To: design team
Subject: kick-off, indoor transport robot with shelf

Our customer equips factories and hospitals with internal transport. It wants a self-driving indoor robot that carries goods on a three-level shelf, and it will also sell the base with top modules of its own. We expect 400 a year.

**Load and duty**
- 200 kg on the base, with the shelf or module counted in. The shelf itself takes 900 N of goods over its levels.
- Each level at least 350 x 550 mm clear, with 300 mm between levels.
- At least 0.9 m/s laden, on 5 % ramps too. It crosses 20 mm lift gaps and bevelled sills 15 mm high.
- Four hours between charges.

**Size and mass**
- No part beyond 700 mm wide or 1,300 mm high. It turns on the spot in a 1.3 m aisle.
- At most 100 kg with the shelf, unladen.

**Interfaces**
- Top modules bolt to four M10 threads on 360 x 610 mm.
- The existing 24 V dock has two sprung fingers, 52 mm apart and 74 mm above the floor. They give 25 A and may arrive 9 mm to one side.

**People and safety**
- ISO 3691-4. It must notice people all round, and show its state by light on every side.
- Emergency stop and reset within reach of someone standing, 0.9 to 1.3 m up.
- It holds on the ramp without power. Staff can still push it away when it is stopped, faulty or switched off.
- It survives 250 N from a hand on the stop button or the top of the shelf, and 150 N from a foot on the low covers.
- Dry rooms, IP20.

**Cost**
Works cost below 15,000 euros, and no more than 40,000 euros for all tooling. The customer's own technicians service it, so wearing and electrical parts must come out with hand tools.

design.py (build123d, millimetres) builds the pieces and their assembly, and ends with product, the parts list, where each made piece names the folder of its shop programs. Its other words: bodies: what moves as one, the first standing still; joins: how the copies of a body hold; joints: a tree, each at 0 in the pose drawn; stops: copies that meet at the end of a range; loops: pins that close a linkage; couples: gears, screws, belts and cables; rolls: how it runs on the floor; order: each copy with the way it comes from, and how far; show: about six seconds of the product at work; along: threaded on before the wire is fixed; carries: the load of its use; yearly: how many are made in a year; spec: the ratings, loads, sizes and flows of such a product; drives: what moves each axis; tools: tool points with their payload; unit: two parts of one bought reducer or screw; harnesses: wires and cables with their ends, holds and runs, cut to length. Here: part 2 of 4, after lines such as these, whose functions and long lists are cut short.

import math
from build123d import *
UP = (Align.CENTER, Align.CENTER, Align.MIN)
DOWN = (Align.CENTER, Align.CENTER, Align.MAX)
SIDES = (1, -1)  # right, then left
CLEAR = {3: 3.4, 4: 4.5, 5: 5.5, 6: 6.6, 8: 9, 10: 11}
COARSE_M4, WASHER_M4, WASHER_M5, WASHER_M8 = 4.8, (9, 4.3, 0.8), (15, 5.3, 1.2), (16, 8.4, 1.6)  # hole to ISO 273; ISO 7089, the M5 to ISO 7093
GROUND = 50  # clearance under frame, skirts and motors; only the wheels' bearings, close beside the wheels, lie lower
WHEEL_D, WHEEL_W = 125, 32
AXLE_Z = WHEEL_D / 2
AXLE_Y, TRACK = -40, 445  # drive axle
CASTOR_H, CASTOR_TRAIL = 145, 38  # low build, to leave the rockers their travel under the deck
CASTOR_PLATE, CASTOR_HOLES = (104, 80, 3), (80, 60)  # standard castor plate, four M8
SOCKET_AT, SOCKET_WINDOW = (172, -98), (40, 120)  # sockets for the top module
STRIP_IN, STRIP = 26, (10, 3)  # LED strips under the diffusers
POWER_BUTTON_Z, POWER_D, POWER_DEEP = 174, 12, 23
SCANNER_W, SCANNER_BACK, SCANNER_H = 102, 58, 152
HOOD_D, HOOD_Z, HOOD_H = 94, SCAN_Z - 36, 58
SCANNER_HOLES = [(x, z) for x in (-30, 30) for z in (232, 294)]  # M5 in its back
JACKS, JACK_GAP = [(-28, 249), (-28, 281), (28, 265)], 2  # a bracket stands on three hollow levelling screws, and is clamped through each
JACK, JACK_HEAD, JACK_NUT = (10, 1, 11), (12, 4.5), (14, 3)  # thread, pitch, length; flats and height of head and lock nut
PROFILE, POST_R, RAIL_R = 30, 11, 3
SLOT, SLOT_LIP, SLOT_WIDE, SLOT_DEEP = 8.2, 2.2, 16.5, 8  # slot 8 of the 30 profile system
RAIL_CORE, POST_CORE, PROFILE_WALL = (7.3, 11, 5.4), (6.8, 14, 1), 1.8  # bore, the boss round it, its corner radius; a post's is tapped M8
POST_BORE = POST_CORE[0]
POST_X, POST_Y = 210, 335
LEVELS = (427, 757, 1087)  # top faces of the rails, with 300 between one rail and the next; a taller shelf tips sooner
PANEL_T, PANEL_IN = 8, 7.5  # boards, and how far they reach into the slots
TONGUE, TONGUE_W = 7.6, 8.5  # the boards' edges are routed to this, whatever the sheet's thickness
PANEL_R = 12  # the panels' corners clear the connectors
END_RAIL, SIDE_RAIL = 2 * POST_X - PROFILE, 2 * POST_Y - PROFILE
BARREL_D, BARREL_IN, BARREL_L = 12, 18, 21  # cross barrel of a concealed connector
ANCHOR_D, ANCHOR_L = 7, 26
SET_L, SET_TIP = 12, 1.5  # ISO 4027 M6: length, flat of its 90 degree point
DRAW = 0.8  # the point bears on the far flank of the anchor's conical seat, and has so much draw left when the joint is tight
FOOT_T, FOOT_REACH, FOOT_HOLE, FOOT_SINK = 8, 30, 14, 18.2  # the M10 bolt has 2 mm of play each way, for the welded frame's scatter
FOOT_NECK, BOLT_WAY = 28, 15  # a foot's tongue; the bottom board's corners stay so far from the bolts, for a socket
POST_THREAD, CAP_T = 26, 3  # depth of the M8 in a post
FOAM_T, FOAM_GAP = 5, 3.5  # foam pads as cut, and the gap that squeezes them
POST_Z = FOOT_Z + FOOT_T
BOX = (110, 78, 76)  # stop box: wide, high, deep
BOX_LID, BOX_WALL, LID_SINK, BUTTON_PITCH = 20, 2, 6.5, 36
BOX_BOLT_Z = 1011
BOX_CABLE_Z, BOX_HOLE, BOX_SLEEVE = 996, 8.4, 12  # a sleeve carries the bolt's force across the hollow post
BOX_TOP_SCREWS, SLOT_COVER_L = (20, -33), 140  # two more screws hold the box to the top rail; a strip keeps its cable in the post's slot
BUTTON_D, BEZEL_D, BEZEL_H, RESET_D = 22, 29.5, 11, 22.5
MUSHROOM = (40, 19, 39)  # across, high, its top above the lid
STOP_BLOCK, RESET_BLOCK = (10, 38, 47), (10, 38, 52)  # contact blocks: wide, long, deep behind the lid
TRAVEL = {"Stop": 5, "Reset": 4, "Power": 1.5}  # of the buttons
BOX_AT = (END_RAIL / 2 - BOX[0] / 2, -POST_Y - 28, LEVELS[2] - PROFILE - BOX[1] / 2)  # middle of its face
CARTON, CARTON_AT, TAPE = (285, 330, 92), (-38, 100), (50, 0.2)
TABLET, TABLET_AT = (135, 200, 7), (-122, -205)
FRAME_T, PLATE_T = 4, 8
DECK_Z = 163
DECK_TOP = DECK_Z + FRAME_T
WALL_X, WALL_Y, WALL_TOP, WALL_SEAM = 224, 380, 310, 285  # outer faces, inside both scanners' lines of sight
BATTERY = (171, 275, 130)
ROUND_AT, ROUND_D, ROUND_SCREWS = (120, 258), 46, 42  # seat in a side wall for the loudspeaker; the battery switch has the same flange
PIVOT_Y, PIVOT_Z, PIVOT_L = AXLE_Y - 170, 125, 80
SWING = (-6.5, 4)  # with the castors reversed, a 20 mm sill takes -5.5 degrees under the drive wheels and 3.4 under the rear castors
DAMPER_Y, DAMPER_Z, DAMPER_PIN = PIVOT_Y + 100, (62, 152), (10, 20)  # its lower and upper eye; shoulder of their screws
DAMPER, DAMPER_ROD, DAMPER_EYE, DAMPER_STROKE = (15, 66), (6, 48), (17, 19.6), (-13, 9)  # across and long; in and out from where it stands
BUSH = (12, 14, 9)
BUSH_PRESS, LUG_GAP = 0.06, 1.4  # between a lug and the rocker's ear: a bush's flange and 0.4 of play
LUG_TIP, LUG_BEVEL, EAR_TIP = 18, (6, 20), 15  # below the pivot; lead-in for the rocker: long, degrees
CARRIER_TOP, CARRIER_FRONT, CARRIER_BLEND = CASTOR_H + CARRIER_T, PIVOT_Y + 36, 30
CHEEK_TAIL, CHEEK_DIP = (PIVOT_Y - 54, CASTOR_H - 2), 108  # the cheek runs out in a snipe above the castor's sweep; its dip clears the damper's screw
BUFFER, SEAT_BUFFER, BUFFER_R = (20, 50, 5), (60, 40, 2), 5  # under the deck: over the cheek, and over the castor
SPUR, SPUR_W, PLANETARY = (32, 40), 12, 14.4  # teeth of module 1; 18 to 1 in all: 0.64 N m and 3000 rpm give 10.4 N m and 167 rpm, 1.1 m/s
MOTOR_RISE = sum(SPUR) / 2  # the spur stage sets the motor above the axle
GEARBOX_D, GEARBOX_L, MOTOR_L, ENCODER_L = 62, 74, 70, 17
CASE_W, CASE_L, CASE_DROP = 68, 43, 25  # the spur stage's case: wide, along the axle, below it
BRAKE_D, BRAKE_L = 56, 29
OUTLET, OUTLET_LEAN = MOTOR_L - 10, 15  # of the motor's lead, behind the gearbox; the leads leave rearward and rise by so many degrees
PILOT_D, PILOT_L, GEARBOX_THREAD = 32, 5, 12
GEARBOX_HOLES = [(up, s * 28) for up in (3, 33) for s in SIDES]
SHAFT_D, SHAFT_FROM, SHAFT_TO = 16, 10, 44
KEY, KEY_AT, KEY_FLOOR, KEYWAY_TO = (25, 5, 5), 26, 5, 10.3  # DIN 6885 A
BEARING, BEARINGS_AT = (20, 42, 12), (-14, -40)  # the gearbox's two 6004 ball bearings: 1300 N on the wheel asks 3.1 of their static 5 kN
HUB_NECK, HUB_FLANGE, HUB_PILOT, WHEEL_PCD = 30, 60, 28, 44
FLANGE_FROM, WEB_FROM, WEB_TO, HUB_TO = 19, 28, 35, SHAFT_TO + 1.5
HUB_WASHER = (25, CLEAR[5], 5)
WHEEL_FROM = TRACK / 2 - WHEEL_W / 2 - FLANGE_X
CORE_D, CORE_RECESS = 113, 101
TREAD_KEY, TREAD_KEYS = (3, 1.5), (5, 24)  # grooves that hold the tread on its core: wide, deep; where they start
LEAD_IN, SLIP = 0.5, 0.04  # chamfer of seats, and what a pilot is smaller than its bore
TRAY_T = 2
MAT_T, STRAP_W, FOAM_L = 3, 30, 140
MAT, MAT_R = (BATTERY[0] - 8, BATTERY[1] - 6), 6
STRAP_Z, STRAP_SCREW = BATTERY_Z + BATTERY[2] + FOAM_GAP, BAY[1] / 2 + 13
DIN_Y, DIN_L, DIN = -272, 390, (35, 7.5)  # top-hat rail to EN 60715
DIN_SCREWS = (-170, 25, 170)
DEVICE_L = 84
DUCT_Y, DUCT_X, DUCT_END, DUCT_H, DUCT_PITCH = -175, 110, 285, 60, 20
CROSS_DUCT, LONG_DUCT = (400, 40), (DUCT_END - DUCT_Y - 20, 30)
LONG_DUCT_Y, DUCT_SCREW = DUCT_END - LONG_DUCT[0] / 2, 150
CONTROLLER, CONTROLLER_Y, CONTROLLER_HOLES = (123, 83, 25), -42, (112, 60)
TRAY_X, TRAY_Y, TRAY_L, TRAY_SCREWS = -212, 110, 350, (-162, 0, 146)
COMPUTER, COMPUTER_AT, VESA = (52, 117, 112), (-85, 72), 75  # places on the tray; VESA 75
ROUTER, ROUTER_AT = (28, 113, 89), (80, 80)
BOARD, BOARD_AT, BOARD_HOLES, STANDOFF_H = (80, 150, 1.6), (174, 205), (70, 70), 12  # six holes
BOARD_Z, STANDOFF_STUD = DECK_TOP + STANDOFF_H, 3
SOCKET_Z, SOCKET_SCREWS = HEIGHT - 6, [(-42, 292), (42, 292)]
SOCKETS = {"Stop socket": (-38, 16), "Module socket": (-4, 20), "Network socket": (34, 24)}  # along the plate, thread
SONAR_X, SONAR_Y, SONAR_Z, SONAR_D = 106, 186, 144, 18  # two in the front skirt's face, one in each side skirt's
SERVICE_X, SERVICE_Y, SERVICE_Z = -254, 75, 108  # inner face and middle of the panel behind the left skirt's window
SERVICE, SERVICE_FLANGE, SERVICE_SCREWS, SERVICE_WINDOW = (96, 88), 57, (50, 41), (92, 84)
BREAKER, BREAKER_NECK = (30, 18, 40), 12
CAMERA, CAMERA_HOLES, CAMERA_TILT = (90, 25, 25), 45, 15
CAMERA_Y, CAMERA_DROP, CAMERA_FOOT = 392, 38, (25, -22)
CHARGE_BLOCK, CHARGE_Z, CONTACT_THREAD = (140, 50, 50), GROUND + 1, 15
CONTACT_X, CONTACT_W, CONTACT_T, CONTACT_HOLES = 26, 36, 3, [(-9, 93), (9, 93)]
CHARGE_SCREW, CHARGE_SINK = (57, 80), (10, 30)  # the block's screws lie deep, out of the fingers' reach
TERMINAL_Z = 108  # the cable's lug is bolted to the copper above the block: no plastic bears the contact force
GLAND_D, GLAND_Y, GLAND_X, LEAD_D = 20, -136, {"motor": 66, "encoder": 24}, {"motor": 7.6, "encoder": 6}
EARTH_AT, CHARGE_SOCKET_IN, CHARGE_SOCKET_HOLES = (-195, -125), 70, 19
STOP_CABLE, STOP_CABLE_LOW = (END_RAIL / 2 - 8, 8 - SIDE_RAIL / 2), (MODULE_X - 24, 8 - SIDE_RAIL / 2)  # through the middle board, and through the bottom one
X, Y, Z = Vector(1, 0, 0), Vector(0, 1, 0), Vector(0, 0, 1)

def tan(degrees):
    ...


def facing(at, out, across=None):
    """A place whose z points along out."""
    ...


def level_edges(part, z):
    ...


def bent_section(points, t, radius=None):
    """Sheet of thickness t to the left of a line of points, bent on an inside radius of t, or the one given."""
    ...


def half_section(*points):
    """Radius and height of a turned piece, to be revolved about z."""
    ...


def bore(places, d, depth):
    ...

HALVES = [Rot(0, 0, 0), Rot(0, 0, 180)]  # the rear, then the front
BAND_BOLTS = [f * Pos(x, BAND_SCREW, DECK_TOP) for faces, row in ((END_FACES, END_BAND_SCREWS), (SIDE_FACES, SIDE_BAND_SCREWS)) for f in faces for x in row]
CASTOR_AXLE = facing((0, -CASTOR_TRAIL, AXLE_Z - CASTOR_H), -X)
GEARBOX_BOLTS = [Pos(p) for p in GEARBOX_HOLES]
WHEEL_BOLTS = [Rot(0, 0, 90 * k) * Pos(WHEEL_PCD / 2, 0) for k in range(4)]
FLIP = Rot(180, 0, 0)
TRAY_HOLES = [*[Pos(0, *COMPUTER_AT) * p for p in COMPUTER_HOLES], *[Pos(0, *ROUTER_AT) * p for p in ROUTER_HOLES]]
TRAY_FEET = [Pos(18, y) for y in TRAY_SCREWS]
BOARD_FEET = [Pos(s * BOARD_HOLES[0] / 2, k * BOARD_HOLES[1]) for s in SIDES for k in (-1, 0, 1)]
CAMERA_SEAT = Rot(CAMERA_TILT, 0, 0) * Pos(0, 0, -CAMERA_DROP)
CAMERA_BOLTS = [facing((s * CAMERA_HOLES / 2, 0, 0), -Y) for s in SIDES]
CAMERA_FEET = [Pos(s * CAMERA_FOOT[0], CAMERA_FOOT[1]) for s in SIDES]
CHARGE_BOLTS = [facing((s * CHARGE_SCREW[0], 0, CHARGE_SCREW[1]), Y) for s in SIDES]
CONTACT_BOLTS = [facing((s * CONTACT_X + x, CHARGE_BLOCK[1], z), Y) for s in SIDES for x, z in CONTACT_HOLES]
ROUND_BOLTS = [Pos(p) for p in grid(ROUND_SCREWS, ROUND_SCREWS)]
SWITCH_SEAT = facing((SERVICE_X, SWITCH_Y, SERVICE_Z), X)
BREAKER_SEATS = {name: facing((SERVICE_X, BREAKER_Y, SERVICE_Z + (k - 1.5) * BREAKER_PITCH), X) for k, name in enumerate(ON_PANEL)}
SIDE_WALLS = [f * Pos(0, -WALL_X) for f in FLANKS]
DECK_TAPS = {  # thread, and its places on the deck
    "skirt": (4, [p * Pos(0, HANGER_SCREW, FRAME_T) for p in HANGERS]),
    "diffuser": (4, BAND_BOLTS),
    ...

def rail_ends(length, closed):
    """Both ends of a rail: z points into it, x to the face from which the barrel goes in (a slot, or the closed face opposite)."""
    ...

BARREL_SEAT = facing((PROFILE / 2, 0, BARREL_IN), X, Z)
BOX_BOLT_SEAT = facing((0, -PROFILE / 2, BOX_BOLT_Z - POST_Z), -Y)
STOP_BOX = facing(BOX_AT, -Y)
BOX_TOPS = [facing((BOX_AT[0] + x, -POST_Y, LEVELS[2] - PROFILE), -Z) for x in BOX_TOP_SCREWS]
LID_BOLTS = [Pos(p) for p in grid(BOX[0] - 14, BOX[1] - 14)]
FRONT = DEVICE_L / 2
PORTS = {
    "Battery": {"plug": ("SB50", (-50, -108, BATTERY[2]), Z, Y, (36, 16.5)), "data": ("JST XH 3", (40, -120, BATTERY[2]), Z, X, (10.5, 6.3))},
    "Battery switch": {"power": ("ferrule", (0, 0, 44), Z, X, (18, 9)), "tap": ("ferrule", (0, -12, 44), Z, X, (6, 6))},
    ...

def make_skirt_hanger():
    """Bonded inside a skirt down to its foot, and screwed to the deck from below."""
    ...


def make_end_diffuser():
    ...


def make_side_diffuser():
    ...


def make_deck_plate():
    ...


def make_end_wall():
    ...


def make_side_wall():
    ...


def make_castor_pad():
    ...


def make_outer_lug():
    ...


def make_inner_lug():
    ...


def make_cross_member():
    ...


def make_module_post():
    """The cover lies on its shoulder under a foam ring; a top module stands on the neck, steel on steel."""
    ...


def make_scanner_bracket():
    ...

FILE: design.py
def make_carrier_cheek():
    """Welded under the carrier, it holds the gearbox. Its foot is a ramp each way; its crown lies flat on the buffer at the end of the swing."""
    def crown(y):
        return y, PIVOT_Z + (DECK_Z - BUFFER[2] - PIVOT_Z) / math.cos(math.radians(SWING[0])) + (y - PIVOT_Y) * tan(SWING[0])
    foot, nose = AXLE_Z - CASE_DROP, AXLE_Y + CASE_W / 2 + 4
    with BuildPart() as cheek:
        with BuildSketch() as outline:
            Polygon((CHEEK_TAIL[0], CASTOR_H), CHEEK_TAIL, (DAMPER_Y - 12, GROUND), (AXLE_Y - 45, GROUND), (AXLE_Y - 10, foot), (AXLE_Y + 10, foot), (nose, GROUND),
                    crown(nose), crown(AXLE_Y - 32), (DAMPER_Y, CHEEK_DIP), (CARRIER_FRONT + 10, CASTOR_H), align=None)
            fillet(outline.vertices().filter_by_position(Axis.X, CARRIER_FRONT, nose + 1), 14)
            for places, d in (([(PIVOT_Y, PIVOT_Z)], BUSH[1]), ([(DAMPER_Y, DAMPER_Z[0])], 8), ([(AXLE_Y, AXLE_Z)], PILOT_D + 0.4),
                              ([(AXLE_Y + aside, AXLE_Z + up) for up, aside in GEARBOX_HOLES], CLEAR[5])):
                with Locations(*places):
                    Circle(d / 2, mode=Mode.SUBTRACT)
        extrude(amount=PLATE_T)
    return cheek.part


def make_carrier_ear():
    high = CASTOR_H - PIVOT_Z
    with BuildPart() as ear:
        with BuildSketch() as outline:
            Polygon((-11, -EAR_TIP), (11, -EAR_TIP), (26, high), (-26, high), align=None)
            fillet(outline.vertices().group_by(Axis.Y)[0], 12)
            Circle(BUSH[1] / 2, mode=Mode.SUBTRACT)
        extrude(amount=PLATE_T)
    return ear.part


def make_wheel_hub():
    """Keyed on the gearbox's shaft, with the middle of its seat in the wheel's plane."""
    hole, neck, pilot, flange, c = SHAFT_D / 2, HUB_NECK / 2, (HUB_PILOT - SLIP) / 2, HUB_FLANGE / 2, LEAD_IN
    section = half_section((hole, SHAFT_FROM + c), (hole + c, SHAFT_FROM), (neck - c, SHAFT_FROM), (neck, SHAFT_FROM + c),
                           (neck, FLANGE_FROM), (flange - c, FLANGE_FROM), (flange, FLANGE_FROM + c), (flange, WEB_FROM - c), (flange - c, WEB_FROM),
                           (pilot, WEB_FROM), (pilot, HUB_TO - c), (pilot - c, HUB_TO), (hole, HUB_TO))
    with BuildPart() as hub:
        revolve(section)
        Box(KEYWAY_TO, KEY[1], HUB_TO, align=(Align.MIN, Align.CENTER, Align.MIN), mode=Mode.SUBTRACT)
        with Locations(*WHEEL_BOLTS):
            Hole(3)
    return hub.part


def tread_keys():
    with BuildSketch(Plane.XZ) as keys:
        with Locations(*[(CORE_D / 2, z) for z in TREAD_KEYS]):
            Rectangle(2 * TREAD_KEY[1], TREAD_KEY[0], align=(Align.CENTER, Align.MIN))
    return keys.sketch


def make_wheel_core():
    hole, recess, r, a, b, c = HUB_PILOT / 2, CORE_RECESS / 2, CORE_D / 2, WHEEL_FROM, WHEEL_FROM + WHEEL_W, LEAD_IN
    section = half_section((hole, WEB_FROM + c), (hole + c, WEB_FROM), (recess - 3, WEB_FROM), (recess, WEB_FROM - 3), (recess, a), (r, a), (r, b), (recess, b),
                           (recess, WEB_TO + 3), (recess - 3, WEB_TO), (hole, WEB_TO))
    keys = tread_keys()
    with BuildPart() as core:
        revolve(section)
        revolve(Pos(0, 0, a) * keys, mode=Mode.SUBTRACT)
        with Locations(*WHEEL_BOLTS):
            Hole(CLEAR[6] / 2)
    return core.part


def make_wheel_tread():
    keys = tread_keys()
    with BuildPart() as tread:
        Cylinder(WHEEL_D / 2, WHEEL_W, align=UP)
        fillet(tread.edges().filter_by(GeomType.CIRCLE), 3)
        Hole(CORE_D / 2)
        revolve(keys)
    return tread.part


def ring(outside, hole, high):
    with BuildPart() as part:
        Cylinder(outside / 2, high, align=UP)
        Hole(hole / 2)
    return part.part


def make_hub_washer():
    return ring(*HUB_WASHER)


def rubber_pad(size):
    with BuildPart() as pad:
        with BuildSketch():
            RectangleRounded(*size[:2], BUFFER_R)
        extrude(amount=size[2])
    return pad.part


def make_buffer():
    return rubber_pad(BUFFER)


def make_seat_buffer():
    return rubber_pad(SEAT_BUFFER)


# ================================================================ Trays, brackets, contacts, board
def make_battery_mat():
    with BuildPart() as mat:
        with BuildSketch():
            RectangleRounded(*MAT, MAT_R)
        extrude(amount=MAT_T)
    return mat.part


def make_battery_pad():
    with BuildPart() as pad:
        with BuildSketch():
            RectangleRounded(FOAM_L, STRAP_W, MAT_R)
        extrude(amount=FOAM_T)
    return pad.part


def make_battery_strap():
    high, half, end = STRAP_Z - DECK_TOP, BATTERY[1] / 2 + FOAM_GAP, STRAP_SCREW + 9
    section = bent_section([(-end, 0), (-half, 0), (-half, high), (half, high), (half, 0), (end, 0)], TRAY_T)
    with BuildPart() as strap:
        extrude(Plane.YZ * section, amount=STRAP_W / 2, both=True)
        with Locations((0, -STRAP_SCREW), (0, STRAP_SCREW)):
            Hole(CLEAR[5] / 2)  # wide, for the scatter of four bends
    return strap.part


def make_computer_tray():
    section = bent_section([(-TRAY_T, 134), (-TRAY_T, 0), (32, 0)], TRAY_T)
    with BuildPart() as tray:
        extrude(Plane.XZ * section, amount=TRAY_L / 2, both=True)
        fillet(tray.edges().filter_by(Axis.X).group_by(Axis.Z)[-1] + tray.edges().filter_by(Axis.Z).group_by(Axis.X)[-1], 6)
        bore([p * Pos(0, 0, TRAY_T) for p in TRAY_HOLES + TRAY_FEET], CLEAR[4], TRAY_T)
        bore([facing((-TRAY_T, *at), -X) for at in (COMPUTER_AT, ROUTER_AT)], 50, TRAY_T)  # air
    return tray.part


def make_socket_plate():
    back = WALL_X - FRAME_T - SOCKET_AT[0]
    section = bent_section([(back, SOCKET_SCREWS[0][1] - 10 - SOCKET_Z), (back, 0), (-28, 0)], TRAY_T)
    with BuildPart() as plate:
        extrude(Plane.XZ * section, amount=SOCKET_WINDOW[1] / 2 + 6, both=True)
        fillet(plate.edges().filter_by(Axis.X).group_by(Axis.Z)[0] + plate.edges().filter_by(Axis.Z).group_by(Axis.X)[0], 5)
        for y, d in SOCKETS.values():
            bore([Pos(0, y)], d + 0.3, TRAY_T)
        bore([facing((back, y, z - SOCKET_Z), X) for y, z in SOCKET_SCREWS], CLEAR[4], TRAY_T)
    return plate.part


def make_service_panel():
    """Hangs under the deck, with the battery switch, three breakers and the brake release."""
    face = SERVICE_X - FRAME_T
    section = bent_section([(SERVICE_X + SERVICE_FLANGE, DECK_Z), (face, DECK_Z), (face, SERVICE_Z - SERVICE[1] / 2)], FRAME_T)
    with BuildPart() as panel:
        extrude(Plane.XZ.offset(-SERVICE_Y) * section, amount=SERVICE[0] / 2, both=True)
        fillet(panel.edges().filter_by(Axis.X).group_by(Axis.Z)[0] + panel.edges().filter_by(Axis.Z).group_by(Axis.X)[-1], 5)
        bore([SWITCH_SEAT], ROUND_D, FRAME_T)
        bore([SWITCH_SEAT * p for p in ROUND_BOLTS], 4, FRAME_T)
        bore(BREAKER_SEATS.values(), BREAKER_NECK + 0.3, FRAME_T)
        bore([p * Pos(0, 0, -FRAME_T) for p in DECK_TAPS["service"][1]], COARSE_M4, FRAME_T)
        bore([p * Pos(0, 0, -FRAME_T) for p in BAND_BOLTS], CLEAR[6], FRAME_T)  # clears the tip of a diffuser's screw
    return panel.part


def make_camera_bracket():
    tip = Vector(0, -CAMERA_DROP - 14).rotate(Axis.Z, CAMERA_TILT)
    section = bent_section([(tip.X, tip.Y), (0, 0), (CAMERA_FOOT[1] - 9, 0)], TRAY_T)
    with BuildPart() as bracket:
        extrude(Plane.YZ * section, amount=CAMERA_FOOT[0] + 10, both=True)
        bore(CAMERA_FEET, CLEAR[4], TRAY_T)
        bore([CAMERA_SEAT * p * Pos(0, 0, TRAY_T) for p in CAMERA_BOLTS], CLEAR[3], TRAY_T)
    return bracket.part


def make_charge_block():
    with BuildPart() as block:
        with Locations((0, 0, CHARGE_Z)):
            Box(*CHARGE_BLOCK, align=(Align.CENTER, Align.MIN, Align.MIN))
        bore([Pos(0, CHARGE_BLOCK[1]) * p for p in CHARGE_BOLTS], CLEAR[4], CHARGE_BLOCK[1])
        bore([Pos(0, CHARGE_BLOCK[1]) * p for p in CHARGE_BOLTS], *CHARGE_SINK)
        with Locations(*CONTACT_BOLTS):  # blind, to keep the contacts' screws off the frame
            Cylinder(2.5, CONTACT_THREAD, align=DOWN, mode=Mode.SUBTRACT)
            Cylinder(2.1, CONTACT_THREAD + 5, align=DOWN, mode=Mode.SUBTRACT)
    return block.part


def make_charge_contact():
    """Its face is bare behind the front skirt's lower window; screws and lug lie above."""
    with BuildPart() as contact:
        with BuildSketch(Plane.XZ):
            with Locations((0, CHARGE_Z + 5)):
                RectangleRounded(CONTACT_W, TERMINAL_Z + 4 - CHARGE_Z, 3, align=(Align.CENTER, Align.MIN))
            with Locations(*CONTACT_HOLES, (0, TERMINAL_Z)):
                Circle(CLEAR[5] / 2, mode=Mode.SUBTRACT)
        extrude(amount=-CONTACT_T)
    return contact.part


def make_interface_board():
    with BuildPart() as board:
        Box(*BOARD, align=UP)
        with Locations(*BOARD_FEET):
            Hole(1.6)
    return board.part


# ================================================================ Shelf
def profile_outline(corner):
    with BuildSketch() as outline:
        Rectangle(PROFILE, PROFILE)
        corners = outline.vertices().sort_by_distance((-PROFILE, -PROFILE, 0))
        fillet(corners[1:], 2)
        fillet(outline.vertices().sort_by_distance((-PROFILE, -PROFILE, 0))[0], corner)
    return outline.sketch


def profile_section(corner, core):
    """Two slotted faces, and two closed ones with the rounded corner between them."""
    face, web, outline = PROFILE / 2, 1.3, profile_outline(corner)
    lip, floor, (hole, boss, radius) = face - SLOT_LIP, face - SLOT_DEEP, core
    with BuildSketch() as hollows:
        add(outline)
        offset(amount=-PROFILE_WALL)
        Polygon((-web, 0), (-face - web, face), (-face, -face), (face, -face - web), (0, -web), align=None, mode=Mode.INTERSECT)
        Rectangle(2 * PROFILE, PROFILE_WALL, rotation=45, mode=Mode.SUBTRACT)
        RectangleRounded(boss, boss, radius, mode=Mode.SUBTRACT)
    with BuildSketch() as section:
        add(outline)
        add(hollows.sketch, mode=Mode.SUBTRACT)
        half = [(face + 1, SLOT / 2), (lip, SLOT / 2), (lip, SLOT_WIDE / 2), (SLOT_WIDE / 2 + web, SLOT_WIDE / 2), (floor, floor - web)]
        for turn in (0, 90):
            Polygon(*half, *[(x, -y) for x, y in half[::-1]], align=None, rotation=turn, mode=Mode.SUBTRACT)
        Circle(hole / 2, mode=Mode.SUBTRACT)
    return section.sketch


def rail(length, closed):
    section, r = profile_section(RAIL_R, RAIL_CORE), BARREL_D / 2
    with BuildPart() as bar:
        extrude(Pos(0, 0, -length / 2) * section, amount=length, dir=Z)
        with Locations(*[end * BARREL_SEAT * Pos(0, 0, -BARREL_L - 2) for end in rail_ends(length, closed)]):
            Cylinder(r, PROFILE, align=UP, mode=Mode.SUBTRACT)
            Cone(0, r, r * tan(31), align=DOWN, mode=Mode.SUBTRACT)
    return bar.part


def make_shelf_post():
    section = profile_section(POST_R, POST_CORE)
    with BuildPart() as post:
        extrude(section, amount=LEVELS[2] - POST_Z, dir=Z)
        bore([FLIP], 8, POST_THREAD)
    return post.part


def make_stop_box_post():
    plain = make_shelf_post()
    with BuildPart() as post:
        add(plain)
        bore([BOX_BOLT_SEAT], BOX_SLEEVE + 0.2, PROFILE)
    return post.part


def make_side_rail():
    return rail(SIDE_RAIL, False)


def make_end_rail():
    return rail(END_RAIL, False)


def make_panel_rail():
    return rail(END_RAIL, True)


def make_shelf_foot():
    """Screwed under a shelf post; its tongue is bolted to a module post inside the shelf's corner."""
    outline = profile_outline(POST_R)
    with BuildPart() as foot:
        with BuildSketch() as plan:
            add(outline)
            with Locations((FOOT_REACH / 2, FOOT_REACH / 2)):
                SlotCenterToCenter(FOOT_REACH * math.sqrt(2), FOOT_NECK, rotation=45)
            fillet([plan.vertices().sort_by_distance(root)[0] for root in ((PROFILE / 2, 0, 0), (0, PROFILE / 2, 0))], FOOT_T)
            with Locations((FOOT_REACH, FOOT_REACH)):
                Circle(FOOT_HOLE / 2, mode=Mode.SUBTRACT)
        extrude(amount=FOOT_T)
        with Locations(FLIP):
            CounterSinkHole(CLEAR[8] / 2, FOOT_SINK / 2, counter_sink_angle=90)
    return foot.part


def rebate(board):
    box = board.part.bounding_box()
    with BuildSketch(Plane.XY.offset(PANEL_T)) as rim:
        with Locations((box.center().X, box.center().Y)):
            Rectangle(box.size.X, box.size.Y)
            Rectangle(box.size.X - 2 * TONGUE_W, box.size.Y - 2 * TONGUE_W, mode=Mode.SUBTRACT)
    extrude(rim.sketch, amount=TONGUE - PANEL_T, mode=Mode.SUBTRACT)


def shelf_board_for(notch, cable):
    """notch: how far its corners are cut back from the posts' axes; cable: where the stop cable passes."""
    with BuildPart() as board:
        with BuildSketch():
            Rectangle(END_RAIL + 2 * PANEL_IN, SIDE_RAIL + 2 * PANEL_IN)
            with GridLocations(2 * POST_X, 2 * POST_Y, 2, 2):
                RectangleRounded(2 * notch, 2 * notch, notch / 4, mode=Mode.SUBTRACT)
            with Locations((cable[0] - 6, cable[1] + 6)):
                RectangleRounded(PROFILE, PROFILE, 5, align=(Align.MIN, Align.MAX), mode=Mode.SUBTRACT)
        extrude(amount=PANEL_T)
        rebate(board)
    return board.part


def make_shelf_board():
    return shelf_board_for(PROFILE / 2 + 1, STOP_CABLE)


def make_bottom_board():
    """A straight socket reaches the four foot bolts through its open corners."""
    return shelf_board_for(FOOT_REACH + BOLT_WAY, STOP_CABLE_LOW)


def panel_size(bay):
    return END_RAIL + 2 * PANEL_IN, LEVELS[bay + 1] - LEVELS[bay] - PROFILE + SLOT_DEEP + PANEL_IN


def end_panel(bay):
    """Stands on the floor of the lower rail's slot."""
    with BuildPart() as panel:
        with BuildSketch():
            RectangleRounded(*panel_size(bay), PANEL_R, align=(Align.CENTER, Align.MIN))
        extrude(amount=PANEL_T)
        rebate(panel)
    return panel.part


def make_lower_panel():
    return end_panel(0)


def make_upper_panel():
    return end_panel(1)


# ================================================================ Standard parts
HEADS = {"cap": {3: (5.5, 3, 2.5), 4: (7, 4, 3), 5: (8.5, 5, 4), 6: (10, 6, 5), 8: (13, 8, 6)},  # across, high, key
         "button": {3: (5.7, 1.65, 2), 4: (7.6, 2.2, 2.5), 5: (9.5, 2.75, 3), 8: (14, 4.4, 5)}}


def hexagon(z, flats, high, mode=Mode.ADD):
    with BuildSketch(Plane.XY.offset(z)) as outline:
        RegularPolygon(flats / 2, 6, major_radius=False)
    extrude(outline.sketch, amount=high, mode=mode)


def make_screw(kind, d, length):
    r = d / 2
    if kind == "set":
        top, key, head = 0, r, [(r, 0)]
    elif kind == "countersunk":
        top, key, head = 0, 0.6 * d, [(r, -0.62 * d), (1.12 * d, 0)]
    else:
        across, top, key = HEADS[kind][d]
        crown = [(0.5, 0.9), (0.45, 1)] if kind == "cap" else [(0.5, 0.15), (0.45, 0.4), (0.34, 0.75), (0.23, 1)]
        head = [(r, 0), (across / 2, 0), *[(u * across, v * top) for u, v in crown]]
    section = half_section((0, -length), (0.8 * r, -length), (r, 0.2 * r - length), *head, (0, top))
    with BuildPart() as screw:
        revolve(section)
        hexagon(top, key, -0.55 * (top or r), Mode.SUBTRACT)
    return screw.part


def make_cone_point_screw():
    section = half_section((0, -SET_L), (SET_TIP / 2, -SET_L), (3, 3 - SET_TIP / 2 - SET_L), (3, 0), (0, 0))
    with BuildPart() as screw:
        revolve(section)
        hexagon(0, 3, -3.5, Mode.SUBTRACT)
    return screw.part


def make_hexagon_bolt(d, length, flats, high):
    with BuildPart() as bolt:
        Cylinder(d / 2, length, align=DOWN)
        chamfer(level_edges(bolt, -length), 0.6)
        hexagon(0, flats, high)
    return bolt.part


def make_flange_bolt(d, length, flats, high, flange):
    plain, collar = make_hexagon_bolt(d, length, flats, high), half_section((0, 0), (flange / 2, 0), (flange / 2, 0.15 * d), (flats / 2 - 1, 0.35 * d), (0, 0.35 * d))
    with BuildPart() as bolt:
        add(plain)
        revolve(collar)
    return bolt.part


def make_levelling_screw():
    plain = make_hexagon_bolt(JACK[0], JACK[2], *JACK_HEAD)
    with BuildPart() as screw:
        add(plain)
        Hole(COARSE_M4 / 2)
    return screw.part


def make_nut(d, flats, high):
    with BuildPart() as nut:
        hexagon(0, flats, high)
        Hole(d / 2)
    return nut.part


def make_lock_nut(d, flats, high, overall):
    with BuildPart() as nut:
        hexagon(0, flats, high)
        Cylinder(0.45 * flats, overall, align=UP)
        Hole(d / 2)
    return nut.part


def make_slot_nut():
    """Hammer nut, turned across its slot. The origin lies on the profile's face; the slot runs along x."""
    with BuildPart() as nut:
        with Locations((0, 0, -SLOT_LIP)):
            Box(SLOT - 0.5, SLOT_WIDE - 1, 4, align=DOWN)
            Cylinder(SLOT / 2 - 0.3, 1.5, align=UP)
        chamfer(level_edges(nut, -SLOT_LIP - 4).filter_by(Axis.X), 1.5)
        Hole(2.5)
    return nut.part


def make_slot_cover():
    """Snaps into a slot, flush with the face at x = 0."""
    w = SLOT / 2 - 0.05
    half = [(0, w), (SLOT_LIP, w), (SLOT_LIP, w + 0.45), (SLOT_LIP + 2, w - 0.3), (SLOT_LIP + 2, w - 0.7), (0.8, w - 0.7)]
    with BuildPart() as strip:
        with BuildSketch():
            Polygon(*[(x, -y) for x, y in half], *half[::-1], align=None)
        extrude(amount=SLOT_COVER_L, dir=Z)
    return strip.part


def make_shoulder_screw(d, length, m, thread, head, high):
    r = d / 2 - 0.02
    section = half_section((0, -thread), (m / 2 - 0.8, -thread), (m / 2, 0.8 - thread), (m / 2, -3), (0.39 * m, -3), (0.39 * m, 0), (r - 0.3, 0), (r, 0.3), (r, length),
                           (head / 2, length), (head / 2, length + high - 0.7), (head / 2 - 0.7, length + high), (0, length + high))
    with BuildPart() as screw:
        revolve(section)
        hexagon(length + high, d / 2, -0.6 * high, Mode.SUBTRACT)
    return screw.part


def make_pivot_bush():
    with BuildPart() as bush:
        Cylinder((BUSH[1] + BUSH_PRESS) / 2, BUSH[2] - 1, align=DOWN)
        chamfer(level_edges(bush, 1 - BUSH[2]), LEAD_IN)
        Cylinder(10, 1, align=UP)
        chamfer(level_edges(bush, 1), LEAD_IN)
        Hole(BUSH[0] / 2 + 0.01)
    return bush.part


def make_bearing_ring(outside, hole):
    """Outer ring, or inner ring with its balls, drawn plain"""
    plain = ring(outside, hole, BEARING[2])
    with BuildPart() as race:
        add(plain)
        chamfer(race.edges().filter_by(GeomType.CIRCLE), 0.3)
    return race.part


def make_key():
    with BuildPart() as key:
        with BuildSketch():
            SlotOverall(*KEY[:2])
        extrude(amount=KEY[2])
    return key.part


def make_standoff():
    with BuildPart() as standoff:
        hexagon(0, 5.5, STANDOFF_H)
        Cylinder(1.5, STANDOFF_STUD, align=DOWN)
        bore([Pos(0, 0, STANDOFF_H)], 3, 7)
    return standoff.part


def make_magnet():
    with BuildPart() as magnet:
        Cylinder(5, 3, align=UP)
    return magnet.part


def make_grommet(hole):
    r, back = hole / 2 - 0.05, -FRAME_T - 0.1
    section = half_section((r - 1.4, 0.8), (r - 0.7, 1.5), (r + 1.5, 1.5), (r + 1.5, 0), (r, 0), (r, back), (r + 0.45, back), (r - 0.4, back - 3), (r - 1.4, back - 3))
    with BuildPart() as grommet:
        revolve(section)
        with PolarLocations(r, 4):
            Box(4, 1, 10, align=DOWN, mode=Mode.SUBTRACT)  # four sprung fingers
    return grommet.part


def make_gland(cable):
    """Two halves clip round the lead, so that its plug passes the deck's hole; drawn in one"""
    with BuildPart() as gland:
        Cylinder(GLAND_D / 2 + 1, 20, align=UP)
        fillet(level_edges(gland, 20), 4)
        hexagon(0, GLAND_D + 4, 4)
        hexagon(7, GLAND_D + 4, 7)
        Cylinder(GLAND_D / 2, 10, align=DOWN)
        Hole(cable / 2)
    return gland.part


def make_tie_mount():
    with BuildPart() as mount:
        Box(19, 19, 1.5, align=UP)
        Box(12, 9, 5, align=UP)
        with Locations((0, 0, 1.5)):
            Box(6, 9, 2, align=UP, mode=Mode.SUBTRACT)
    return mount.part


def make_connector_anchor():
    r = ANCHOR_D / 2
    section = half_section((0, -SLOT_LIP), (r, -SLOT_LIP), (r, ANCHOR_L - 1), (r - 1, ANCHOR_L), (0, ANCHOR_L))
    with BuildPart() as anchor:
        revolve(section)
        with Locations(facing((0.5, 0, BARREL_IN - DRAW), X)):
            Cone(0.5, r + 0.5, r, align=UP, mode=Mode.SUBTRACT)  # seat for the set screw's point
        with Locations((0, 0, -SLOT_LIP)):
            Cylinder(SLOT_WIDE / 2 - 0.5, 3, align=DOWN)  # the head, behind the lips of the post's slot
    return anchor.part


def make_connector_barrel():
    with BuildPart() as barrel:
        Cylinder(BARREL_D / 2 - 0.05, BARREL_L, align=DOWN)
        chamfer(barrel.edges().filter_by(GeomType.CIRCLE), LEAD_IN)
        bore([Pos()], 6, PROFILE / 2)
        bore([facing((BARREL_D, 0, -PROFILE / 2), X)], ANCHOR_D + 0.1, 2 * BARREL_D)
    return barrel.part


def make_post_cap():
    outline = profile_outline(POST_R)
    with BuildPart() as cap:
        extrude(outline, amount=CAP_T)
        fillet(level_edges(cap, CAP_T), 1.2)
        Cylinder(POST_BORE / 2 - 0.5, 8, align=DOWN)
        with Locations(*[(0, 0, z) for z in (-8, -5.5, -3)]):  # barbs, 0.5 larger than the bore as sold, drawn as pressed in
            Cone(POST_BORE / 2 - 0.5, POST_BORE / 2 + 0.04, 1.2, align=UP)
            with Locations((0, 0, 1.2)):
                Cylinder(POST_BORE / 2 + 0.04, 0.8, align=UP)
    return cap.part


# ================================================================ Castor, damper and gearmotor, bought
def make_castor_plate():
    t = CASTOR_PLATE[2]
    race = half_section((0, -t), (23, -t), (29.5, -t - 5), (6, -t - 5), (6, -17.2), (9, -17.2), (6, -20), (0, -20))  # upper race and king pin
    with BuildPart() as plate:
        with BuildSketch():
            RectangleRounded(*CASTOR_PLATE[:2], 7.5)
            with GridLocations(*CASTOR_HOLES, 2, 2):
                Circle(CLEAR[8] / 2, mode=Mode.SUBTRACT)
        extrude(amount=-t)
        revolve(race)
    return plate.part


def make_castor_fork():
    crown, inside = -14, WHEEL_W + 7
    with BuildPart() as fork:
        with BuildSketch(Plane.XZ):
            with Locations((0, crown - CASTOR_H)):
                RectangleRounded(inside + 6, 2 * CASTOR_H, 7.5)
                RectangleRounded(inside, 2 * CASTOR_H - 6, 4.5, mode=Mode.SUBTRACT)
        extrude(amount=WHEEL_D, both=True)
        with BuildSketch(Plane.YZ) as leg:
            low = AXLE_Z - CASTOR_H - 13
            Polygon((-32, crown), (-CASTOR_TRAIL - 17, low), (-CASTOR_TRAIL + 8, low), (32, crown - 12), (32, crown), align=None)
            fillet(leg.vertices().group_by(Axis.Y)[0], 12)
        extrude(amount=WHEEL_W, both=True, mode=Mode.INTERSECT)
        with Locations((0, 0, crown)):
            Cone(32, 29.5, 5.9, align=UP)  # lower race
            Hole(6.1)
        with Locations(CASTOR_AXLE):
            Cylinder(5, inside + 6)
            with Locations((0, 0, inside / 2 + 4.5), (0, 0, -inside / 2 - 4.5)):
                Cylinder(8, 3)  # riveted axle
    return fork.part


def make_castor_wheel():
    r, w = WHEEL_D / 2 - 9, WHEEL_W / 2
    side = [(5.1, w + 3.3), (11, w + 3.3), (12, w), (r - 6, w - 3), (r - 4, w), (r, w), (r, 4), (r + 2, 4)]
    section = half_section(*side, *[(u, -v) for u, v in side[::-1]])
    with BuildPart() as wheel:
        revolve(section)
    return wheel.part


def make_castor_tyre():
    with BuildPart() as tyre:
        Cylinder(WHEEL_D / 2, WHEEL_W)
        fillet(tyre.edges().filter_by(GeomType.CIRCLE), 7)
        Hole(WHEEL_D / 2 - 9)
        Cylinder(WHEEL_D / 2 - 7, 8, mode=Mode.SUBTRACT)  # keyed on the wheel's rib
    return tyre.part


def damper_half(size, align, room=None):
    """A tube or rod on its eye; piston and oil aren't drawn"""
    with BuildPart() as half:
        Cylinder(DAMPER_EYE[0] / 2, DAMPER_EYE[1], rotation=(0, 90, 0))
        Cylinder(size[0] / 2, size[1], align=align)
        Cylinder(DAMPER_PIN[0] / 2 + 0.02, DAMPER_EYE[1], rotation=(0, 90, 0), mode=Mode.SUBTRACT)
        if room:
            bore([Pos(0, 0, -size[1]) * FLIP], *room)
    return half.part


def make_damper_tube():
    return damper_half(DAMPER, DOWN, (DAMPER_ROD[0] + 0.1, DAMPER_ROD[1]))


def make_damper_rod():
    return damper_half(DAMPER_ROD, UP)

def make_gearbox_housing():
    """The spur stage's flat case, with the planetary stages' barrel behind its upper half."""
    r, half, top = GEARBOX_D / 2, CASE_W / 2, MOTOR_RISE + CASE_W / 2
    room = half_section((0, -2), (7.1, -2), (7.1, -CASE_L - 1), (25, -CASE_L - 1), (25, 4 - GEARBOX_L), (10, 4 - GEARBOX_L), (10, -GEARBOX_L), (0, -GEARBOX_L))
    with BuildPart() as housing:
        with BuildSketch() as case:
            side = [(-CASE_DROP, -12), (-3, -half), (top, -half)]
            Polygon(*side, *[(x, -y) for x, y in side[::-1]], align=None)
            fillet(case.vertices().filter_by_position(Axis.X, -CASE_DROP, 0), 16)
            fillet(case.vertices().group_by(Axis.X)[-1], r)
        extrude(amount=CASE_L, dir=-Z)
        Cylinder((PILOT_D - SLIP) / 2, PILOT_L, align=UP)
        chamfer(level_edges(housing, PILOT_L), LEAD_IN)
        with Locations((MOTOR_RISE, 0)):
            Cylinder(r, GEARBOX_L, align=DOWN)
        revolve(Pos(MOTOR_RISE, 0) * room, Axis((MOTOR_RISE, 0, 0), Z), mode=Mode.SUBTRACT)
        bore([Pos(0, 0, PILOT_L)], BEARING[0] + 0.1, 2 * PILOT_L)
        bore([Pos(0, 0, z + BEARING[2] + LEAD_IN) for z in BEARINGS_AT], BEARING[1] - 6, BEARING[2] + 2 * LEAD_IN)
        bore([Pos(0, 0, z + BEARING[2]) for z in BEARINGS_AT], *BEARING[1:])
        for x, teeth in zip((MOTOR_RISE, 0), SPUR):
            bore([Pos(x, 0, BEARINGS_AT[0] - LEAD_IN)], teeth + 4, SPUR_W + 2 * LEAD_IN)
        bore(GEARBOX_BOLTS, 5, GEARBOX_THREAD)
    return housing.part


def make_gearbox_pinion():
    """Planet carrier and spur pinion, with the planets of both stages and all teeth drawn plain"""
    with BuildPart() as pinion:
        with Locations((0, 0, -3)):
            Cylinder(7, CASE_L, align=DOWN)
        with Locations((0, 0, BEARINGS_AT[0] - 1)):
            Cylinder(SPUR[0] / 2 - 0.1, SPUR_W, align=DOWN)
        with Locations((0, 0, -CASE_L - 2)):
            Cylinder(23, 4, align=DOWN)
            with PolarLocations(15, 3):
                Cylinder(3, 24, align=DOWN)
                with Locations((0, 0, -9.5), (0, 0, -19.5)):
                    Cylinder(9.7, 9)
    return pinion.part


def make_gearbox_output():
    """Output shaft, with its gear between the two bearings; the teeth are drawn plain"""
    r, seat, inner = SHAFT_D / 2 - 0.015, BEARING[0] / 2, BEARINGS_AT[1]
    section = half_section((0, inner), (seat, inner), (seat, SHAFT_FROM), (r, SHAFT_FROM), (r, SHAFT_TO - 1), (r - 1, SHAFT_TO), (0, SHAFT_TO))
    with BuildPart() as shaft:
        revolve(section)
        with Locations((0, 0, BEARINGS_AT[0] - 1 - SPUR_W / 2)):
            Cylinder(seat + 3, SPUR_W + 2)
            Cylinder(SPUR[1] / 2 - 0.1, SPUR_W)
        with BuildSketch(Plane(facing((KEY_FLOOR, 0, KEY_AT), X, Z))):
            SlotOverall(*KEY[:2])
        extrude(amount=KEY[2], mode=Mode.SUBTRACT)
        bore([Pos(0, 0, SHAFT_TO)], 5, 12.5)
    return shaft.part


def make_gearbox_sun():
    with BuildPart() as sun:
        with Locations((0, 0, -GEARBOX_L)):
            Cylinder(5, GEARBOX_L - CASE_L - 7, align=UP)
    return sun.part


def make_motor_housing():
    with BuildPart() as housing:
        Cylinder(GEARBOX_D / 2, MOTOR_L, align=DOWN)
        chamfer(housing.edges().filter_by(GeomType.CIRCLE), 1)
        with Locations((GEARBOX_D / 2 + 4, 0, -OUTLET)):
            Box(16, 22, 16)  # outlet of the lead for windings and brake
        bore([Pos(0, 0, -8)], GEARBOX_D - 6, MOTOR_L - 16)
        Hole(4.05)
    return housing.part


def make_motor_stator():
    with BuildPart() as stator:
        with BuildSketch(Plane.XY.offset(-14)):
            Circle(GEARBOX_D / 2 - 3)
            Circle(15.5, mode=Mode.SUBTRACT)
            with PolarLocations(19, 12):
                Rectangle(10, 2, mode=Mode.SUBTRACT)
        extrude(amount=28 - MOTOR_L)
    return stator.part


def make_motor_rotor():
    with BuildPart() as rotor:
        Cylinder(4, MOTOR_L + BRAKE_L + 7, align=DOWN)
        with Locations((0, 0, -MOTOR_L / 2)):
            Cylinder(15, MOTOR_L - 28)
            Cylinder(6, MOTOR_L - 16.2)
        with Locations((0, 0, -MOTOR_L - 5)):
            Cylinder(BRAKE_D / 2 - 7, 4)  # friction disc
        with Locations((0, 0, -MOTOR_L - BRAKE_L - 6)):
            Cylinder(18, 2)  # code disc
    return rotor.part


def make_motor_brake():
    """Springs clamp the friction disc unless the coil is fed; drawn released and in one"""
    with BuildPart() as brake:
        Cylinder(BRAKE_D / 2, BRAKE_L, align=DOWN)
        chamfer(brake.edges().filter_by(GeomType.CIRCLE), LEAD_IN)
        bore([Pos(0, 0, -2.8)], BRAKE_D - 12, 4.4)
        Hole(5)
    return brake.part


def make_encoder():
    with BuildPart() as encoder:
        Cylinder(GEARBOX_D / 2 - 3, ENCODER_L, align=DOWN)
        fillet(level_edges(encoder, -ENCODER_L), 3)
        with Locations((GEARBOX_D / 2 + 3, 0, -ENCODER_L / 2)):
            Box(18, 22, 14)  # outlet of its lead
        bore([Pos()], 48, ENCODER_L - 8)
    return encoder.part


# ================================================================ Electrical units, bought
def cut_ports(name):
    for kind, at, out, row, size in PORTS[name].values():
        with Locations(facing(at, out, row)):
            if kind.split()[0] in ("barrel", "M8", "M12"):
                Cylinder(size[0] / 2, 2.5, align=DOWN, mode=Mode.SUBTRACT)
            else:
                Box(*size, 2.5, align=DOWN, mode=Mode.SUBTRACT)


def make_scanner_body():
    half, nose = SCANNER_W / 2, HOOD_D / 2 - 1
    with BuildPart() as body:
        with BuildSketch(Plane.XY.offset(HOOD_Z + HOOD_H)) as plan:
            Polygon((-14, -nose), (14, -nose), (half, half - 14 - nose), (half, SCANNER_BACK), (-half, SCANNER_BACK), (-half, half - 14 - nose), align=None)
            fillet(plan.vertices(), 8)
        extrude(amount=SCANNER_H - HOOD_H)
        chamfer(level_edges(body, HOOD_Z + SCANNER_H), 3)
        with Locations((0, -nose, HOOD_Z + HOOD_H + 24)):
            Box(18, 2, 26, mode=Mode.SUBTRACT)  # display
        bore([facing((0, -nose, HOOD_Z + HOOD_H + 52), -Y)], 8, 4)  # configuration socket, free in service
        bore([facing((x, SCANNER_BACK, z), Y) for x, z in SCANNER_HOLES], 5, 8)
        cut_ports("Scanner body")
    return body.part


def make_scanner_hood():
    r = HOOD_D / 2
    section = half_section((0, 0), (r, 0), (r, 14), (r - 2, 16), (r - 11, HOOD_H - 6), (r - 6, HOOD_H - 6), (r - 6, HOOD_H), (0, HOOD_H))
    with BuildPart() as hood:
        revolve(section)
        fillet(level_edges(hood, 0).filter_by(GeomType.CIRCLE), 4)
    return hood.part


def make_depth_camera():
    with BuildPart() as camera:
        with BuildSketch(Plane.XZ):
            RectangleRounded(CAMERA[0], CAMERA[2], 11)
        extrude(amount=-CAMERA[1])
        bore([facing((x, CAMERA[1], 0), Y) for x in (-32, -17, 12, 33)], 10, 1)  # lenses and projector
        bore(CAMERA_BOLTS, 3, 5)
        cut_ports("Depth camera")
    return camera.part


def panel_unit(d, flange, high, deep):
    """A flange in front of a panel and a threaded barrel through it."""
    with BuildPart() as unit:
        Cylinder(flange / 2, high, align=UP)
        chamfer(level_edges(unit, high), 0.8)
        Cylinder(d / 2, deep, align=DOWN)
    return unit.part


def make_ultrasonic_sensor():
    case = panel_unit(SONAR_D, 22, 1.5, 16)
    with BuildPart() as sensor:
        add(case)
        bore([Pos(0, 0, 1.5)], 15, 0.3)
        cut_ports("Ultrasonic sensor")
    return sensor.part


def make_top_socket(name):
    d = SOCKETS[name][1]
    case = panel_unit(d, d + 5, 4, 30 if name in PORTS else 16)
    with BuildPart() as socket:
        add(case)
        if name in PORTS:
            cut_ports(name)
        else:
            bore([Pos(0, 0, 4)], d - 4, 9)
    return socket.part


def make_stop_plug():
    with BuildPart() as plug:
        Cylinder(7.5, 26, align=UP)
        fillet(level_edges(plug, 26), 3)
        Cylinder(6, 8, align=DOWN)
        with Locations(facing((0, 0, 17), -Y)):
            Cylinder(5.5, 28, align=UP)
    return plug.part


def make_light_strip(length):
    with BuildPart() as strip:
        Box(length, STRIP[0], 1, align=UP)
        with GridLocations(50, 0, length // 50, 1):
            Box(5, 5, STRIP[1], align=UP)
    return strip.part


def make_battery():
    with BuildPart() as battery:
        Box(*BATTERY, align=UP)
        fillet(battery.edges(), 4)
        with Locations((50, 0, BATTERY[2]), (-50, 0, BATTERY[2])):
            Box(24, 100, 20, align=DOWN, mode=Mode.SUBTRACT)  # grips
        cut_ports("Battery")
    return battery.part


def round_flange():
    with BuildSketch() as flange:
        RectangleRounded(ROUND_SCREWS + 12, ROUND_SCREWS + 12, 6)
        with Locations(*ROUND_BOLTS):
            Circle(CLEAR[4] / 2, mode=Mode.SUBTRACT)
    return flange.sketch


def make_battery_switch():
    flange = round_flange()
    with BuildPart() as switch:
        extrude(flange, amount=2)
        Cylinder(ROUND_D / 2 - 1, 44, align=UP)
        Cylinder(ROUND_D / 2 - 0.5, 12, align=DOWN)
        Box(10, 42, 30, align=DOWN)  # handle
        cut_ports("Battery switch")
    return switch.part


def make_breaker(name):
    with BuildPart() as breaker:
        Box(*BREAKER, align=UP)
        Cylinder(BREAKER_NECK / 2, 10, align=DOWN)
        Cylinder(4, 20, align=DOWN)  # reset button
        cut_ports(name)
    return breaker.part


def make_brake_release():
    """Its lever is drawn at "run", and is no joint"""
    with BuildPart() as switch:
        Box(*BREAKER, align=UP)
        Cylinder(BREAKER_NECK / 2, 10, align=DOWN)
        with Locations(Pos(0, 0, -7) * Rot(0, 8, 0)):
            Cone(3, 2, 18, align=DOWN)
        cut_ports("Brake release")
    return switch.part


def make_loudspeaker():
    flange = round_flange()
    with BuildPart() as speaker:
        extrude(flange, amount=2)
        Cone(ROUND_D / 2 + 2, 14, 16, align=UP)
        with Locations((0, 0, 16)):
            Cylinder(20, 14, align=UP)
        Cone(ROUND_D / 2 - 1, 7, 10, align=UP, mode=Mode.SUBTRACT)
    return speaker.part


def make_din_rail():
    half = [(13.5, 0), (13.5, DIN[1] - 1), (DIN[0] / 2, DIN[1] - 1), (DIN[0] / 2, DIN[1]), (12.5, DIN[1]), (12.5, 1)]
    with BuildPart() as rail:
        with BuildSketch(Plane.YZ):
            Polygon(*half, *[(-y, z) for y, z in half[::-1]], align=None)
        extrude(amount=DIN_L / 2, both=True)
        bore([Pos(x, 0, 1) for x in DIN_SCREWS], 5.2, 1)  # of its row of 5.2 slots only those in use are drawn
    return rail.part


def make_rail_device(name, wide, high, nose=0, modules=1):
    """A case whose catches snap under the rail's lips."""
    lip = DIN[0] / 2
    half = [(lip + 0.1, 0), (lip + 0.1, -1), (lip - 0.6, -1), (lip + 0.5, -4), (FRONT, -4), (FRONT, high - nose), *([(22.5, high - nose), (22.5, high)] if nose else [])]
    with BuildPart() as device:
        with BuildSketch(Plane.YZ):
            Polygon(*half, *[(-y, z) for y, z in half[::-1]], align=None)
        extrude(amount=wide / 2, both=True)
        with Locations((0, 0, high)):
            if modules > 1:
                with GridLocations(wide / modules, 0, modules - 1, 1):
                    Box(1, DEVICE_L, 4, mode=Mode.SUBTRACT)
        cut_ports(name)
    return device.part


def make_duct(length, wide, joins=()):
    """Open at the top, as cables leave it upward; its slots are drawn wide, as with fingers broken out"""
    with BuildPart() as duct:
        Box(length, wide, DUCT_H, align=UP)
        with Locations((0, 0, 2)):
            Box(length, wide - 3, DUCT_H, align=UP, mode=Mode.SUBTRACT)
            for x in joins:  # the wall is broken out where another duct meets it
                with Locations((x, wide / 2)):
                    Box(2 * DUCT_PITCH + 15, 6, DUCT_H, align=UP, mode=Mode.SUBTRACT)
        with Locations((0, 0, 8)):
            with GridLocations(DUCT_PITCH, 0, round(length / DUCT_PITCH), 1):
                Box(15, wide, DUCT_H, align=UP, mode=Mode.SUBTRACT)
        with Locations((-DUCT_SCREW, 0), (DUCT_SCREW, 0)):
            Hole(CLEAR[4] / 2)
    return duct.part


def make_motor_controller():
    with BuildPart() as controller:
        Box(*CONTROLLER[:2], 2, align=UP)  # its base plate sheds heat into the deck
        with GridLocations(*CONTROLLER_HOLES, 2, 2):
            Hole(CLEAR[4] / 2)
        Box(CONTROLLER[0] - 23, *CONTROLLER[1:], align=UP)
        cut_ports("Motor controller")
    return controller.part


def make_tray_unit(name, size, holes):
    with BuildPart() as unit:
        Box(*size, align=(Align.MIN, Align.CENTER, Align.CENTER))
        fillet(unit.edges().filter_by(Axis.X), 4)
        with Locations(facing((size[0], 0, 0), X)):
            with GridLocations(8, 0, 10, 1):
                Box(3, size[2] - 20, 2, align=DOWN, mode=Mode.SUBTRACT)  # vents
        bore(holes, 4, 8)
        cut_ports(name)
    return unit.part


def make_charge_socket():
    with BuildPart() as socket:
        Box(36, 48, 16, align=UP)
        with Locations((-8, -24, 8), (8, -24, 8)):
            Box(12, 34, 11, mode=Mode.SUBTRACT)
        bore([facing((0, -24, z), -Y) for z in (5, 11)], 2.2, 12)  # pilot contacts, which the charger's plug bridges
        with GridLocations(CHARGE_SOCKET_HOLES, 0, 2, 1):
            with Locations((0, 0, 16)):
                CounterBoreHole(CLEAR[3] / 2, 3.2, 3)
    return socket.part


def box_half(top, deep, open_at):
    """One half of the stop box, with pillars for the lid's screws."""
    with BuildPart() as half:
        with BuildSketch(Plane.XY.offset(top)):
            RectangleRounded(*BOX[:2], 5)
        extrude(amount=-deep)
        fillet(level_edges(half, top - deep if open_at > 0 else top), 2)
        with BuildSketch(Plane.XY.offset(top + open_at * BOX_WALL)):
            Rectangle(BOX[0] - 2 * BOX_WALL, BOX[1] - 2 * BOX_WALL)
            with GridLocations(*BOX[:2], 2, 2):
                RectangleRounded(23, 23, 4, mode=Mode.SUBTRACT)
        extrude(amount=-deep, mode=Mode.SUBTRACT)
    return half.part


def make_stop_box_base():
    half, slot = box_half(-BOX_LID, BOX[2] - BOX_LID, 1), BOX_AT[1] + POST_Y
    with BuildPart() as base:
        add(half)
        bore([p * Pos(0, 0, -BOX_LID) for p in LID_BOLTS], 3, 8)
        bore([facing((BOX[0] / 2, z - BOX_AT[2], slot), X) for z in (BOX_BOLT_Z, BOX_CABLE_Z)], BOX_HOLE, BOX_WALL)
        bore([STOP_BOX.inverse() * p * FLIP for p in BOX_TOPS], CLEAR[5], BOX_WALL)
    return base.part


def make_stop_box_lid():
    half = box_half(0, BOX_LID, -1)
    with BuildPart() as lid:
        add(half)
        with GridLocations(BUTTON_PITCH, 0, 2, 1):
            Hole(22.3 / 2)  # IEC 60947-5-1 mounting holes, with their notch
            Box(3.2, 24.1 - 22.3 / 2, BOX_WALL, align=(Align.CENTER, Align.MIN, Align.MAX), mode=Mode.SUBTRACT)
        with Locations(*LID_BOLTS):
            CounterBoreHole(CLEAR[3] / 2, 3.2, LID_SINK)
    return lid.part


# ================================================================ Load on the top tray
def make_carton():
    with BuildPart() as carton:
        Box(*CARTON, align=UP)
        fillet(carton.edges(), 2)
        with Locations((0, 0, 5)):
            Box(TAPE[0], CARTON[1] + 2 * TAPE[1], CARTON[2] + TAPE[1] - 5, align=UP)
        fillet(level_edges(carton, CARTON[2] + TAPE[1]).filter_by(Axis.X), 2 + TAPE[1])
        with Locations((0, 0, CARTON[2])):
            Box(2, 2 * CARTON[1], 3, mode=Mode.SUBTRACT)  # the tape sinks into the seam of the flaps
    return carton.part


def make_tablet():
    with BuildPart() as tablet:
        with BuildSketch():
            RectangleRounded(*TABLET[:2], 10)
        extrude(amount=TABLET[2])
        with Locations((0, 0, TABLET[2])):
            Box(TABLET[0] - 14, TABLET[1] - 36, 0.6, mode=Mode.SUBTRACT)
    return tablet.part


# ================================================================ Buttons, to their data sheets
def make_stop_button_body():
    with BuildPart() as body:
        Cylinder(BEZEL_D / 2, BEZEL_H, align=UP)
        fillet(level_edges(body, BEZEL_H), 1.2)
        Cylinder(BUTTON_D / 2, 13, align=DOWN)
        bore([Pos(0, 0, BEZEL_H)], 0.82 * BUTTON_D + 0.3, TRAVEL["Stop"] + 1)
    return body.part


def make_stop_button_head():
    wide, high, top = MUSHROOM
    with BuildPart() as head:
        with Locations((0, 0, top)):
            Cylinder(wide / 2, high, align=DOWN)
        fillet(level_edges(head, top), high / 2)
        fillet(level_edges(head, top - high), 1.5)
        with Locations((0, 0, BEZEL_H - 0.8)):
            Cylinder(0.41 * BUTTON_D, high, align=UP)
        with BuildSketch(Plane.XY.offset(top)):  # arrows that show the way to release it
            for a in (0, 120, 240):
                SlotArc(CenterArc((0, 0), 0.19 * wide, a, 60), 0.035 * wide)
                with Locations(Rot(0, 0, a) * Pos(0.19 * wide, 0)):
                    RegularPolygon(0.07 * wide, 3, rotation=30)
        extrude(amount=-0.7, mode=Mode.SUBTRACT)
    return head.part


def make_ring_nut(outside, hole, high, grip):
    with BuildPart() as nut:
        with BuildSketch(Plane.XY.offset(-BOX_WALL)):
            Circle(outside / 2)
            with PolarLocations(outside / 2, 12):
                Circle(grip, mode=Mode.SUBTRACT)
            Circle(hole / 2, mode=Mode.SUBTRACT)
        extrude(amount=-high)
    return nut.part


def make_stop_button_contacts():
    wide, long, deep = STOP_BLOCK
    with BuildPart() as contacts:
        with BuildSketch(Plane.XY.offset(-13)):
            RectangleRounded(BEZEL_D, BEZEL_D, 2)
        extrude(amount=-6)
        with Locations(*[(s * wide / 2, 0, -deep) for s in SIDES]):
            Box(wide - 0.3, long, deep - 19, align=UP)
            with Locations(*[(0, s * long / 2, 8) for s in SIDES]):
                Box(4.5, 12, 4.5, mode=Mode.SUBTRACT)  # the wires go in at the ends
            with Locations(*[(0, s * (long / 2 - 5)) for s in SIDES]):
                Cylinder(3.25, 6, mode=Mode.SUBTRACT)
                with Locations((0, 0, 1)):
                    Cylinder(2.75, 2.4, align=UP)  # terminal screws
                    Box(5.5, 1, 1.6, mode=Mode.SUBTRACT)
    return contacts.part


def make_reset_button_body():
    with BuildPart() as body:
        Cylinder(BEZEL_D / 2, BEZEL_H, align=UP)
        chamfer(level_edges(body, BEZEL_H), 2.2)
        Cylinder(BUTTON_D / 2, 18, align=DOWN)
        bore([Pos(0, 0, BEZEL_H)], RESET_D + 0.3, BEZEL_H - 1)
        with Locations((0, BUTTON_D / 2)):
            Box(3, 2.4, 1.6, align=DOWN)  # key for the notch in the lid
    return body.part


def make_button_cap(d, low, top, edge):
    with BuildPart() as cap:
        with Locations((0, 0, low)):
            Cylinder(d / 2, top - low, align=UP)
        fillet(level_edges(cap, top), edge)
    return cap.part


def make_reset_button_contacts():
    wide, long, deep = RESET_BLOCK
    with BuildPart() as contacts:
        with BuildSketch(Plane.XY.offset(-14)):
            RectangleRounded(3 * wide, long + 2, 2)
        extrude(amount=-10)
        bore([Pos(0, 0, -14)], BUTTON_D + 0.1, 4)
        with Locations((-wide, 0, -deep)):
            Box(wide - 0.4, long, deep - 24, align=UP)
            with Locations(*[(0, s * (long / 2 - 5)) for s in SIDES]):
                Cylinder(3.3, 8, mode=Mode.SUBTRACT)
                with Locations((0, 0, 3)):
                    Cylinder(2.8, 2.4)  # terminal screws
                    Box(6, 0.8, 1.2, align=DOWN, mode=Mode.SUBTRACT)
    return contacts.part


def make_power_button_body():
    with BuildPart() as body:
        Cylinder(POWER_D / 2 + 1, 1.5, align=UP)
        chamfer(level_edges(body, 1.5), 0.8)
        Cylinder(POWER_D / 2, 12, align=DOWN)
        Cylinder(POWER_D / 2 - 1, POWER_DEEP - 5, align=DOWN)
        with Locations(*[(s * 2.5, 0, -POWER_DEEP) for s in SIDES]):
            Box(0.5, 2.2, 5, align=UP)  # solder tabs
            with Locations(facing((0, 0, 2), X)):
                Cylinder(0.6, 1, mode=Mode.SUBTRACT)
        bore([Pos(0, 0, 1.5)], 9.2, 2.6 + TRAVEL["Power"])
    return body.part


def make_power_button_nut():
    with BuildPart() as nut:
        hexagon(-2, 14, -3)
        Hole(POWER_D / 2 + 0.04)
    return nut.part


if __name__ == "__main__":
    end_wall, side_wall, castor_pad, outer_lug, inner_lug = make_end_wall(), make_side_wall(), make_castor_pad(), make_outer_lug(), make_inner_lug()
    cross_member, module_post, scanner_bracket = make_cross_member(), make_module_post(), make_scanner_bracket()
    castor_plate, castor_fork, castor_wheel, castor_tyre = make_castor_plate(), make_castor_fork(), make_castor_wheel(), make_castor_tyre()
    skirt_hanger, end_diffuser, side_diffuser = make_skirt_hanger(), make_end_diffuser(), make_side_diffuser()
    shelf_post, side_rail, end_rail, panel_rail, shelf_board = make_shelf_post(), make_side_rail(), make_end_rail(), make_panel_rail(), make_shelf_board()
    anchor, barrel, set_screw, shelf_foot, post_cap = make_connector_anchor(), make_connector_barrel(), make_cone_point_screw(), make_shelf_foot(), make_post_cap()
    m3x6, m4x6, m4x8 = (make_screw("button", d, length) for d, length in ((3, 6), (4, 6), (4, 8)))
    cap_m4x8, washer = make_screw("cap", 4, 8), ring(*WASHER_M4)
    castor_bolt, gearbox_screw, wheel_screw = make_hexagon_bolt(8, 10, 13, 5.3), make_screw("cap", 5, 16), make_screw("cap", 6, 16)
    long_duct, contactor, tie_mount = make_duct(*LONG_DUCT), make_rail_device("Contactor", 36, 66, 16), make_tie_mount()
    damper_screw, jack_head = make_shoulder_screw(*DAMPER_PIN, 8, 13, 16, 7), Pos(0, 0, JACK[2] - FRAME_T - JACK_GAP)
    on_sheet, on_washer = Pos(0, 0, TRAY_T), Pos(0, 0, WASHER_M4[2])
    assembly = Compound(children=[
        Pos(0, 0, DECK_Z) * make_deck_plate(),  # Deck plate-1
        *[h * end_wall for h in HALVES],  # End wall
        *[w * side_wall for w in SIDE_WALLS],  # Side wall
